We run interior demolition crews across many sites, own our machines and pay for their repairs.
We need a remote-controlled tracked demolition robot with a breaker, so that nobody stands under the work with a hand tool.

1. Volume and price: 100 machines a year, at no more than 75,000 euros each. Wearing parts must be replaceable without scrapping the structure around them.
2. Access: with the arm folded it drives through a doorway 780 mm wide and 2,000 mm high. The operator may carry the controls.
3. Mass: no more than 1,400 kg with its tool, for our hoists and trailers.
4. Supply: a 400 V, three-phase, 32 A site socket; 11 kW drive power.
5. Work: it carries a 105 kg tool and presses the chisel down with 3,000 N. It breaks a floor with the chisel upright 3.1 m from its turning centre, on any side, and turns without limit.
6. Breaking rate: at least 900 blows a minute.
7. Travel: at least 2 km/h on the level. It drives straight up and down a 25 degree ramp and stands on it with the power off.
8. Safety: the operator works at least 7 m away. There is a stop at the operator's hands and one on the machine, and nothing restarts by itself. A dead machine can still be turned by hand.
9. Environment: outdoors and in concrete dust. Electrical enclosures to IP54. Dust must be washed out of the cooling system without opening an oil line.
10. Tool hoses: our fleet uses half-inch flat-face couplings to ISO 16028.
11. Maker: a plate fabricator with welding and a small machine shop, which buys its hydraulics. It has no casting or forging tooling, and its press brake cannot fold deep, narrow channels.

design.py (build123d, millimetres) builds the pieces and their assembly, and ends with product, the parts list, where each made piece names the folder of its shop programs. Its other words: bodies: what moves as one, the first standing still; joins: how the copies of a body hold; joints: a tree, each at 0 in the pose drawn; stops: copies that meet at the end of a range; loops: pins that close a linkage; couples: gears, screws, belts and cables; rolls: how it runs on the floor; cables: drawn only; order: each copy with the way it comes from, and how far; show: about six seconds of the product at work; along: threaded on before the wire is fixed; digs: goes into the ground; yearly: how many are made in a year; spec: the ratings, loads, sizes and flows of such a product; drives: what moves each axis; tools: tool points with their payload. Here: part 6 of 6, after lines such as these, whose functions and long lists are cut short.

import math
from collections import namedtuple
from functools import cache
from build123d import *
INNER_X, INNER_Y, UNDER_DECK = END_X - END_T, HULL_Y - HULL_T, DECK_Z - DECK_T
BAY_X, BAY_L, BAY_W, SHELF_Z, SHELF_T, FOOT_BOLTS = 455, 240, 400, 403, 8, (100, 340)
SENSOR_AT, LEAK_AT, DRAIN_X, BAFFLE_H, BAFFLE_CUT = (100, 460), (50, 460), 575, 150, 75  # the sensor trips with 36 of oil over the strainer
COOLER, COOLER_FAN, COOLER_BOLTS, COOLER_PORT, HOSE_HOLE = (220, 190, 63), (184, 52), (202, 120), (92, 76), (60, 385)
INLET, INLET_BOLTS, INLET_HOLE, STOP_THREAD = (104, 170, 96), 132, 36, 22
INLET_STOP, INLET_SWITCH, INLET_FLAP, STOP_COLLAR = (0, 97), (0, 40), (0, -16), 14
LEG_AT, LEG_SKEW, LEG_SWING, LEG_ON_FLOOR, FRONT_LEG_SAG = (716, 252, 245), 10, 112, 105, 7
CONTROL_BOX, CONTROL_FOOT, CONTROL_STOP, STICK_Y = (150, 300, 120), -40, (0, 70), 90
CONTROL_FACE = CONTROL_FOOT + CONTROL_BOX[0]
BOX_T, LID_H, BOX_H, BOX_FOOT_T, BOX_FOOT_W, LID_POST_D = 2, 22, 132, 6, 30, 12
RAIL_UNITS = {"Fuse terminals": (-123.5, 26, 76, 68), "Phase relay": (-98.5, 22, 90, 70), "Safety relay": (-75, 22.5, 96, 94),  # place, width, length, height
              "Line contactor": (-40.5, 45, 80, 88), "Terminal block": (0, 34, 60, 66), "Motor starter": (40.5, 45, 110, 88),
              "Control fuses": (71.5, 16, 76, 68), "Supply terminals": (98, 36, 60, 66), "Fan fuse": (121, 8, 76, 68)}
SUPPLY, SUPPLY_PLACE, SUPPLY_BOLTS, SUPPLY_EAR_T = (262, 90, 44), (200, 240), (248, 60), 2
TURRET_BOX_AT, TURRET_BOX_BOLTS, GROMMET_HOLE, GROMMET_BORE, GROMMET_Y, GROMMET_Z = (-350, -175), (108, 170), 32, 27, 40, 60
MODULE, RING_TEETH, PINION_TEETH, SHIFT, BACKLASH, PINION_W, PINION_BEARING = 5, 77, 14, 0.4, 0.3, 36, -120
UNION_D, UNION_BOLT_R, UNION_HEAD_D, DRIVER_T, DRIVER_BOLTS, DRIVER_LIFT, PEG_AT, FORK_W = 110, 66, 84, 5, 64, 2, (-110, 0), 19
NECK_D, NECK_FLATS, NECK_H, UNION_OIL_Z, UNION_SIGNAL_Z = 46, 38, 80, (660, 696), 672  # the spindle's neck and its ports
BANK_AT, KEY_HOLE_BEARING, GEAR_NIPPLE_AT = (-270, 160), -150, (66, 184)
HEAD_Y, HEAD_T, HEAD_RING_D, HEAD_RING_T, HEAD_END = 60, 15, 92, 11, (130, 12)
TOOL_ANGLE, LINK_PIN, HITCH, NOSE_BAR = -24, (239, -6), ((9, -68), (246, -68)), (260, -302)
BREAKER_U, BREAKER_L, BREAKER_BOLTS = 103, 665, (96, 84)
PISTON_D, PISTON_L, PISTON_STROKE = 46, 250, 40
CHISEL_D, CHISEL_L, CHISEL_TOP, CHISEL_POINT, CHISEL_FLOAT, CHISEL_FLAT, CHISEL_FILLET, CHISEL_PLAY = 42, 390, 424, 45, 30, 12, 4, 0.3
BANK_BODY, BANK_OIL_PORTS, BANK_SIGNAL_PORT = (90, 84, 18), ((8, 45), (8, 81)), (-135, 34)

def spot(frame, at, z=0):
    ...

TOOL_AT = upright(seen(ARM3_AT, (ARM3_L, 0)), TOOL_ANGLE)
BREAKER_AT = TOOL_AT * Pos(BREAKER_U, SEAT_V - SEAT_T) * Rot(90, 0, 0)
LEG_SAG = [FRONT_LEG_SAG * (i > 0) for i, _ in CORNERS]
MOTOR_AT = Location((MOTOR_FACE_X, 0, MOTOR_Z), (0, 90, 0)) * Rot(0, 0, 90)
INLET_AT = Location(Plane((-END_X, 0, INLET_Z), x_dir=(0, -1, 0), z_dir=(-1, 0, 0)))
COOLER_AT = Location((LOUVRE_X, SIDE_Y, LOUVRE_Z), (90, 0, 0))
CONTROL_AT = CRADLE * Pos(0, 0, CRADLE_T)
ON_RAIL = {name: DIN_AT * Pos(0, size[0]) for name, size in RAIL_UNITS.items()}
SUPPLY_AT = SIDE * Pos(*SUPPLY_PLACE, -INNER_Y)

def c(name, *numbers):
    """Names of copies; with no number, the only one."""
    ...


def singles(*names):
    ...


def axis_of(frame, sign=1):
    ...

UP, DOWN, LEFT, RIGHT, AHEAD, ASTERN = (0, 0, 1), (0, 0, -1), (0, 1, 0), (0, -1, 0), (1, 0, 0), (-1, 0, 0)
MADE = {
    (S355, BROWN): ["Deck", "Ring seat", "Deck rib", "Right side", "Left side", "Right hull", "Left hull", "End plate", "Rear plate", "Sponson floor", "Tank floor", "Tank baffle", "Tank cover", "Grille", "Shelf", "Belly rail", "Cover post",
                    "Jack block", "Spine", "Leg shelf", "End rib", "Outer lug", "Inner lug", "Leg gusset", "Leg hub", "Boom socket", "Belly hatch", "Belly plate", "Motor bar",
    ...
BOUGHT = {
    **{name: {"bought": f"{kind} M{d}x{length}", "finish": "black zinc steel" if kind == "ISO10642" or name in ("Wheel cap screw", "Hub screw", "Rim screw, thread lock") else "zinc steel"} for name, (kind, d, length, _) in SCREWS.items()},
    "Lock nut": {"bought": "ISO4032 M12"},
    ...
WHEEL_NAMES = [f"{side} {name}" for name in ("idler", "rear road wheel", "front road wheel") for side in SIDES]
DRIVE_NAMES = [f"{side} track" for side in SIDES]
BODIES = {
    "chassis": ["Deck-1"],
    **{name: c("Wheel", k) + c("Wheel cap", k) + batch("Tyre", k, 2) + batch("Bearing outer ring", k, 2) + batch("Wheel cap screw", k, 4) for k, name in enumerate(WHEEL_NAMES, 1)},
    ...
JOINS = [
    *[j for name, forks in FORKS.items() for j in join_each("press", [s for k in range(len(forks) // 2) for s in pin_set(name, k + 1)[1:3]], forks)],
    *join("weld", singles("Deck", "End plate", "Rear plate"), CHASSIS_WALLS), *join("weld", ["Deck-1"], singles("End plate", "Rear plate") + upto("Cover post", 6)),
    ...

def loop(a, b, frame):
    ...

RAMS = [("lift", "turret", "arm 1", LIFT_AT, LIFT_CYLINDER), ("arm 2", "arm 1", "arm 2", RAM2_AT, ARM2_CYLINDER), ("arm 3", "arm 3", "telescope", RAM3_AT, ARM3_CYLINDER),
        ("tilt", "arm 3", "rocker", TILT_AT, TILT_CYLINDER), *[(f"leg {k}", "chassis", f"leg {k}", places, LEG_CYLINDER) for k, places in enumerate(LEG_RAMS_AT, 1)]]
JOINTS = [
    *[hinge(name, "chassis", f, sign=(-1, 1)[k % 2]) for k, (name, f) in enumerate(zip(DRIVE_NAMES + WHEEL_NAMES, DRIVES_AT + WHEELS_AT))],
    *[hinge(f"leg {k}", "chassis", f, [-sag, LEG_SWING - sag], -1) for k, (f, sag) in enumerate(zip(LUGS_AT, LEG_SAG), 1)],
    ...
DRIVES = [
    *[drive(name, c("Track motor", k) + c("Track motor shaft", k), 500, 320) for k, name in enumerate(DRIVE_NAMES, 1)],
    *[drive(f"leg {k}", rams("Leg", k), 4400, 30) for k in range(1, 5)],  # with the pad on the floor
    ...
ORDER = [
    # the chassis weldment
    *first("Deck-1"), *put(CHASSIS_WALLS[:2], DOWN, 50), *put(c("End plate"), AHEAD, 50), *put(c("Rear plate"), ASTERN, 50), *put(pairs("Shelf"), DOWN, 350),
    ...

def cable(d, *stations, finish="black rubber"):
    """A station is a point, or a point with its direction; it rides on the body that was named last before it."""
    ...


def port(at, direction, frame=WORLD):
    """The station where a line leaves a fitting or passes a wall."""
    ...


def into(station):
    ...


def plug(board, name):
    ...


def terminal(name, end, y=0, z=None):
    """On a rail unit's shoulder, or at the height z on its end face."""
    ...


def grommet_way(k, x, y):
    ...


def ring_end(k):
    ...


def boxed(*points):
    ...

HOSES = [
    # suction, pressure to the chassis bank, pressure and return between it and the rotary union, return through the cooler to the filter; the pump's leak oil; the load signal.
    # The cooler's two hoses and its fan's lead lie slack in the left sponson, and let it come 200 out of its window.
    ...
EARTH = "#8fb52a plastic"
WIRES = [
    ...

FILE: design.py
    cable(4, "chassis", *[port((CONTROL_FACE - x, *CONTROL_STOP), ASTERN, CONTROL_AT) for x in (30, 40)]),
    cable(12, "chassis", *[port((*INLET_SWITCH, INLET[2] - z), DOWN, INLET_AT) for z in (30, 40)]),  # the main switch's
    cable(16, "chassis", port((4, 0, 30), DOWN, INLET_AT), into(grommet_way(0, 0, 4)), port((-22.5, -4, GROMMET_Z - BOX_T), AHEAD, ON_RAIL["Terminal block"])),
    cable(7, "chassis", port((-8, 0, 30), DOWN, INLET_AT), into(grommet_way(0, 0, -8.5)), *boxed((-92, 9, 77), (-40, 9, 102), (44, 20, 98), (80, 62, 68)), into(plug(0, "control"))),
    cable(5, "chassis", port((-2, 11, 30), DOWN, INLET_AT), into(grommet_way(0, -10, -2)), *boxed((-109, -5, 73), (-99, -40, 105), (-94, -65, 104)), into(terminal("Safety relay", -1)), finish="yellow plastic"),
    cable(4, "chassis", port((-4, -9, 30), DOWN, INLET_AT), port((-4, -9, 0), DOWN, INLET_AT), (-600, 9, 469), (-591, 35, 462), (-594, 140, 452), (-550, 180, 440), (-494, 180, 426), into(ring_end(2)), finish=EARTH),
    cable(4, "chassis", terminal("Terminal block", 1, 11, 24), *boxed((4, 13, 26), (14, 36, 26), (16, 84, 22), (26, 114, 12)), into(ring_end(0)), finish=EARTH),
    cable(4, "chassis", port((10, -10, RAIL_UNITS["Terminal block"][3]), UP, ON_RAIL["Terminal block"]), *boxed((-22, -20, 105), (40, -40, 116), (74, 0, 118), (30, 60, 116), (26, 104, 122)), into(ring_end(1)), finish=EARTH),
    cable(9, "chassis", terminal("Terminal block", 1, 3, 34), *boxed((11, -8, 36), (19, -26, 35), (11, -47, 34)), into(terminal("Line contactor", 1, -16, 32)), finish="grey plastic"),
    cable(9, "chassis", terminal("Line contactor", -1, 10), *boxed((-81, -20, 106), (-87, 8, 118), (-92, 38, 104)), into(terminal("Motor starter", -1, 6)), finish="grey plastic"),
    cable(4, "chassis", terminal("Line contactor", 1, -16, 16), *boxed((12, -70, 16), (12, -114, 16)), into(terminal("Fuse terminals", 1, -6, 16)), finish="grey plastic"),
    cable(4, "chassis", terminal("Fuse terminals", -1, -6), *boxed((-79, -121, 69), (-82, -104, 70)), into(terminal("Phase relay", -1, 4)), finish="grey plastic"),
    cable(7, "chassis", terminal("Fuse terminals", 1, 6, 36), *boxed((40, -114, 54), (74, -60, 96), (60, 40, 100), (80, 96, 70)), grommet_way(3, 6, 4), (-220, 156, 470), (-60, 190, 400), (10, 190, 270),
          into(port((14 - SUPPLY[0] / 2, 20, SUPPLY[2] / 2), ASTERN, SUPPLY_AT)), finish="grey plastic"),
    cable(8, "chassis", port((14 - SUPPLY[0] / 2, -20, SUPPLY[2] / 2), ASTERN, SUPPLY_AT), (0, 192, 250), (-66, 198, 394), (-220, 164, 460), into(grommet_way(3, -6, 1)), *boxed((50, 102, 52)),
          into(terminal("Supply terminals", 1, 4, 40)), finish="red plastic"),
    cable(4, "chassis", terminal("Supply terminals", -1, 12, 36), *boxed((-102, 105, 38), (-111, 90, 38), (-103, 76, 38)), into(terminal("Control fuses", -1, 0, 36)), finish="red plastic"),
    cable(4, "chassis", terminal("Control fuses", 1, 4, 38), *boxed((16, 76, 50), (38, 71, 46)), into(plug(0, "supply")), finish="red plastic"),
    cable(3, "chassis", terminal("Supply terminals", 1, 2, 20), *boxed((6, 93, 22), (20, 107, 22), (7, 123, 22)), into(terminal("Fan fuse", 1, 0, 20)), finish="red plastic"),
    cable(4, "chassis", terminal("Control fuses", 1, -4), *boxed((-22, 62, 96), (-4, 0, 116), (-10, -54, 110)), into(terminal("Safety relay", 1, 6)), finish="red plastic"),
    cable(4, "chassis", terminal("Safety relay", 1, 4, 66), *boxed((26, -60, 74), (40, 0, 76), (48, 44, 74), (50, 63, 54)), into(plug(0, "supply")), finish="yellow plastic"),
    cable(3, "chassis", terminal("Control fuses", 1, 4), *boxed((-20, 73, 84), (-11, 58, 95)), into(terminal("Motor starter", 1, 4)), finish="violet plastic"),  # the trip chain
    cable(3, "chassis", terminal("Motor starter", 1, -8, 30), *boxed((60, 20, 42), (98, 22, 44)), into(plug(0, "run")), finish="violet plastic"),
    cable(3, "chassis", plug(0, "run"), *boxed((104, 10, 70), (84, -60, 84), (39, -97, 45)), into(terminal("Phase relay", 1, -6, 34)), finish="violet plastic"),
    cable(3, "chassis", terminal("Phase relay", 1, -2), *boxed((-17, -113, 83), (-14, -93, 101)), into(terminal("Safety relay", 1, -6)), finish="violet plastic"),
    cable(4, "chassis", terminal("Safety relay", 1, 2, 50), *boxed((12, -64, 53), (11, -49, 55)), into(terminal("Line contactor", 1, 0, 54)), finish="blue plastic"),
    cable(4, "chassis", terminal("Line contactor", 1, 14, 46), *boxed((14, -18, 48), (24, 10, 46)), into(terminal("Motor starter", 1, -18, 42)), finish="blue plastic"),
    cable(3, "chassis", terminal("Phase relay", 1, 0, 44), *boxed((56, -94, 50), (84, -74, 42)), into(plug(0, "inputs")), finish="blue plastic"),
    cable(16, "chassis", terminal("Motor starter", 1, -0.5, GROMMET_Z - BOX_T), grommet_way(2, 0, 0), (-247, 84, 445), into(port((140, 75, -140), (0, 1, 0), MOTOR_AT))),
    cable(10, "chassis", plug(0, "valves"), *boxed((56, -25, 54)), grommet_way(1, 3, -6), (-200, -60, 470), (-40, -120, 474), (200, -160, 470), (379, -191, 470), (443, -172, 470),
          port((BAY_X, -128, 470), LEFT)),
    cable(4, "chassis", plug(0, "aux"), *boxed((59, 16, 70), (79, -25, 72)), grommet_way(1, 11, -2), (-199, -58, 479), (-40, -118, 482), (200, -158, 478), (380, -184, 478), (446, -172, 478),
          port((BAY_X, -128, 478), LEFT)),
    cable(5, "chassis", plug(0, "slip ring"), *boxed((87, -57, 51)), grommet_way(1, -9, 0), (-200, -30, 446), port((-UNION_D / 2, 0, 440), AHEAD)),
    cable(6, "chassis", terminal("Safety relay", 1, -5, 60), *boxed((48, -72, 62), (98, -46, 60)), grommet_way(1, -3, 7), (-200, -30, 454), port((-UNION_D / 2, 0, 448), AHEAD), finish="red plastic"),
    cable(5, "chassis", plug(0, "inputs"), *boxed((96, -61, 57)), grommet_way(1, 7, 7), (-200, -84, 474), (-20, -140, 436), (84, -140, 440), port((SENSOR_AT[0], 30 - INNER_Y, SENSOR_AT[1]), RIGHT)),
    cable(5, "chassis", terminal("Fan fuse", 1, 0, 44), *boxed((50, 116, 60)), grommet_way(3, 3, -8), (-270, 150, 486), (-236, 240, 470), (-100, 310, 400), (60, 274, 346), (250, 266, 410), (360, 252, 432),
          into(port((-38, 0, COOLER[2] + COOLER_FAN[1] - 7), ASTERN, COOLER_AT))),
    cable(5, "turret", port((0, -NECK_FLATS / 2, 680), RIGHT), (-8, -72, 682), (-61, -83, 689), (-126, -89, 708), (-196, -178, 690), into(grommet_way(4, 7, 0)), into(plug(1, "slip ring"))),
    cable(6, "turret", port((0, -NECK_FLATS / 2, 670), RIGHT), (-8, -72, 672), (-59, -84, 681), (-128, -84, 693), (-188, -182, 671), into(grommet_way(4, 3, -8.5)), (-330, -191, 689), (-398, -200, 693),
          into(plug(1, "supply")), finish="red plastic"),
    cable(4, "turret", plug(1, "aux"), (-366, -213, 700), (-311, -200, 709), grommet_way(4, 3, 8.5), (-199, -158, 698), (-156, -63, 673), (-143, 57, 660), port((-148, BANK_AT[1] - BANK_BODY[0] / 2, 655), LEFT)),
    cable(10, "turret", plug(1, "valves"), (-314, -206, 686), grommet_way(4, -5, 0), (-192, -160, 690), (-154, -62, 662), (-155, 56, 663), port((-160, BANK_AT[1] - BANK_BODY[0] / 2, 660), LEFT)),
]
CABLES = HOSES + WIRES

LEGS_DOWN = {f"leg {k}": LEG_ON_FLOOR - sag for k, sag in enumerate(LEG_SAG, 1)}
BLOW = [{"move": {"hammer": PISTON_STROKE, "chisel": -CHISEL_FLOAT}, "seconds": 0.15}, {"move": {"hammer": 0, "chisel": 0}, "seconds": 0.1}]

product = {
    "name": "Remote-controlled tracked demolition robot",
    "yearly": 100,
    "pieces": {**{name: {"folder": name.lower().replace(" ", "_"), "material": material, "finish": finish} for (material, finish), names in MADE.items() for name in names}, **BOUGHT},
    "bodies": BODIES,
    "joins": JOINS,
    "joints": JOINTS,
    "loops": [loop("link", "tool", TOOL_AT * Pos(*LINK_PIN)), *[loop(f"{name} rod", far, places[1]) for name, _, far, places, _ in RAMS]],
    "stops": [{"joint": "chisel", "at": -CHISEL_FLOAT, "between": singles("Chisel", "Breaker")}, {"joint": "chisel", "at": 0, "between": singles("Chisel", "Retainer pin")}],
    "couples": [{"follows": "pinion", "drive": "slew", "ratio": -RING_TEETH / PINION_TEETH, "between": singles("Pinion", "Slew ring inner race")},
                *[{"follows": name, "drive": DRIVE_NAMES[k % 2], "between": c("Tyre", 2 * k + 2) + c("Drive wheel", k % 2 + 1), "belt": f"Track-{k % 2 + 1}"} for k, name in enumerate(WHEEL_NAMES)]],
    "rolls": {"along": AHEAD, "wheels": [[name, f"Drive wheel-{k}"] for k, name in enumerate(DRIVE_NAMES, 1)], "driven_by": DRIVE_NAMES[0]},
    "drives": DRIVES,
    "tools": [{"on": "Holder plate-1", "at": spot(TOOL_AT, HITCH[0], HEAD_Y), "payload_kg": 105}],
    "digs": c("Chisel"),
    "cables": CABLES,
    "order": ORDER,
    "show": [{"move": {"arm 1": -1, "arm 2": 15}, "seconds": 0.6},
             {"move": {"right track": 360, "left track": 360, "pump drive": 1440}, "seconds": 1},
             {"move": LEGS_DOWN, "seconds": 1},
             {"move": {"slew": 40, "arm 1": -50, "arm 2": 65, "arm 3": 30, "tool": 60, "telescope": 300}, "seconds": 1.6},
             *BLOW, *BLOW, *BLOW,
             {"move": {"slew": -25, "arm 1": -70, "arm 2": 62, "arm 3": 15, "tool": 15, "telescope": 0}, "seconds": 1.5},
             *BLOW, *BLOW],
    "spec": {"grams": 1090000, "volts": 400, "watts": 11000, "ip": 54, "use": "vehicle, outdoor",
             "loads": [{"on": "Breaker-1", "newtons": 3000, "way": axis_of(BREAKER_AT, -1), "at": spot(BREAKER_AT, (0, 0), BREAKER_L)}]},  # the feed force on the chisel
}
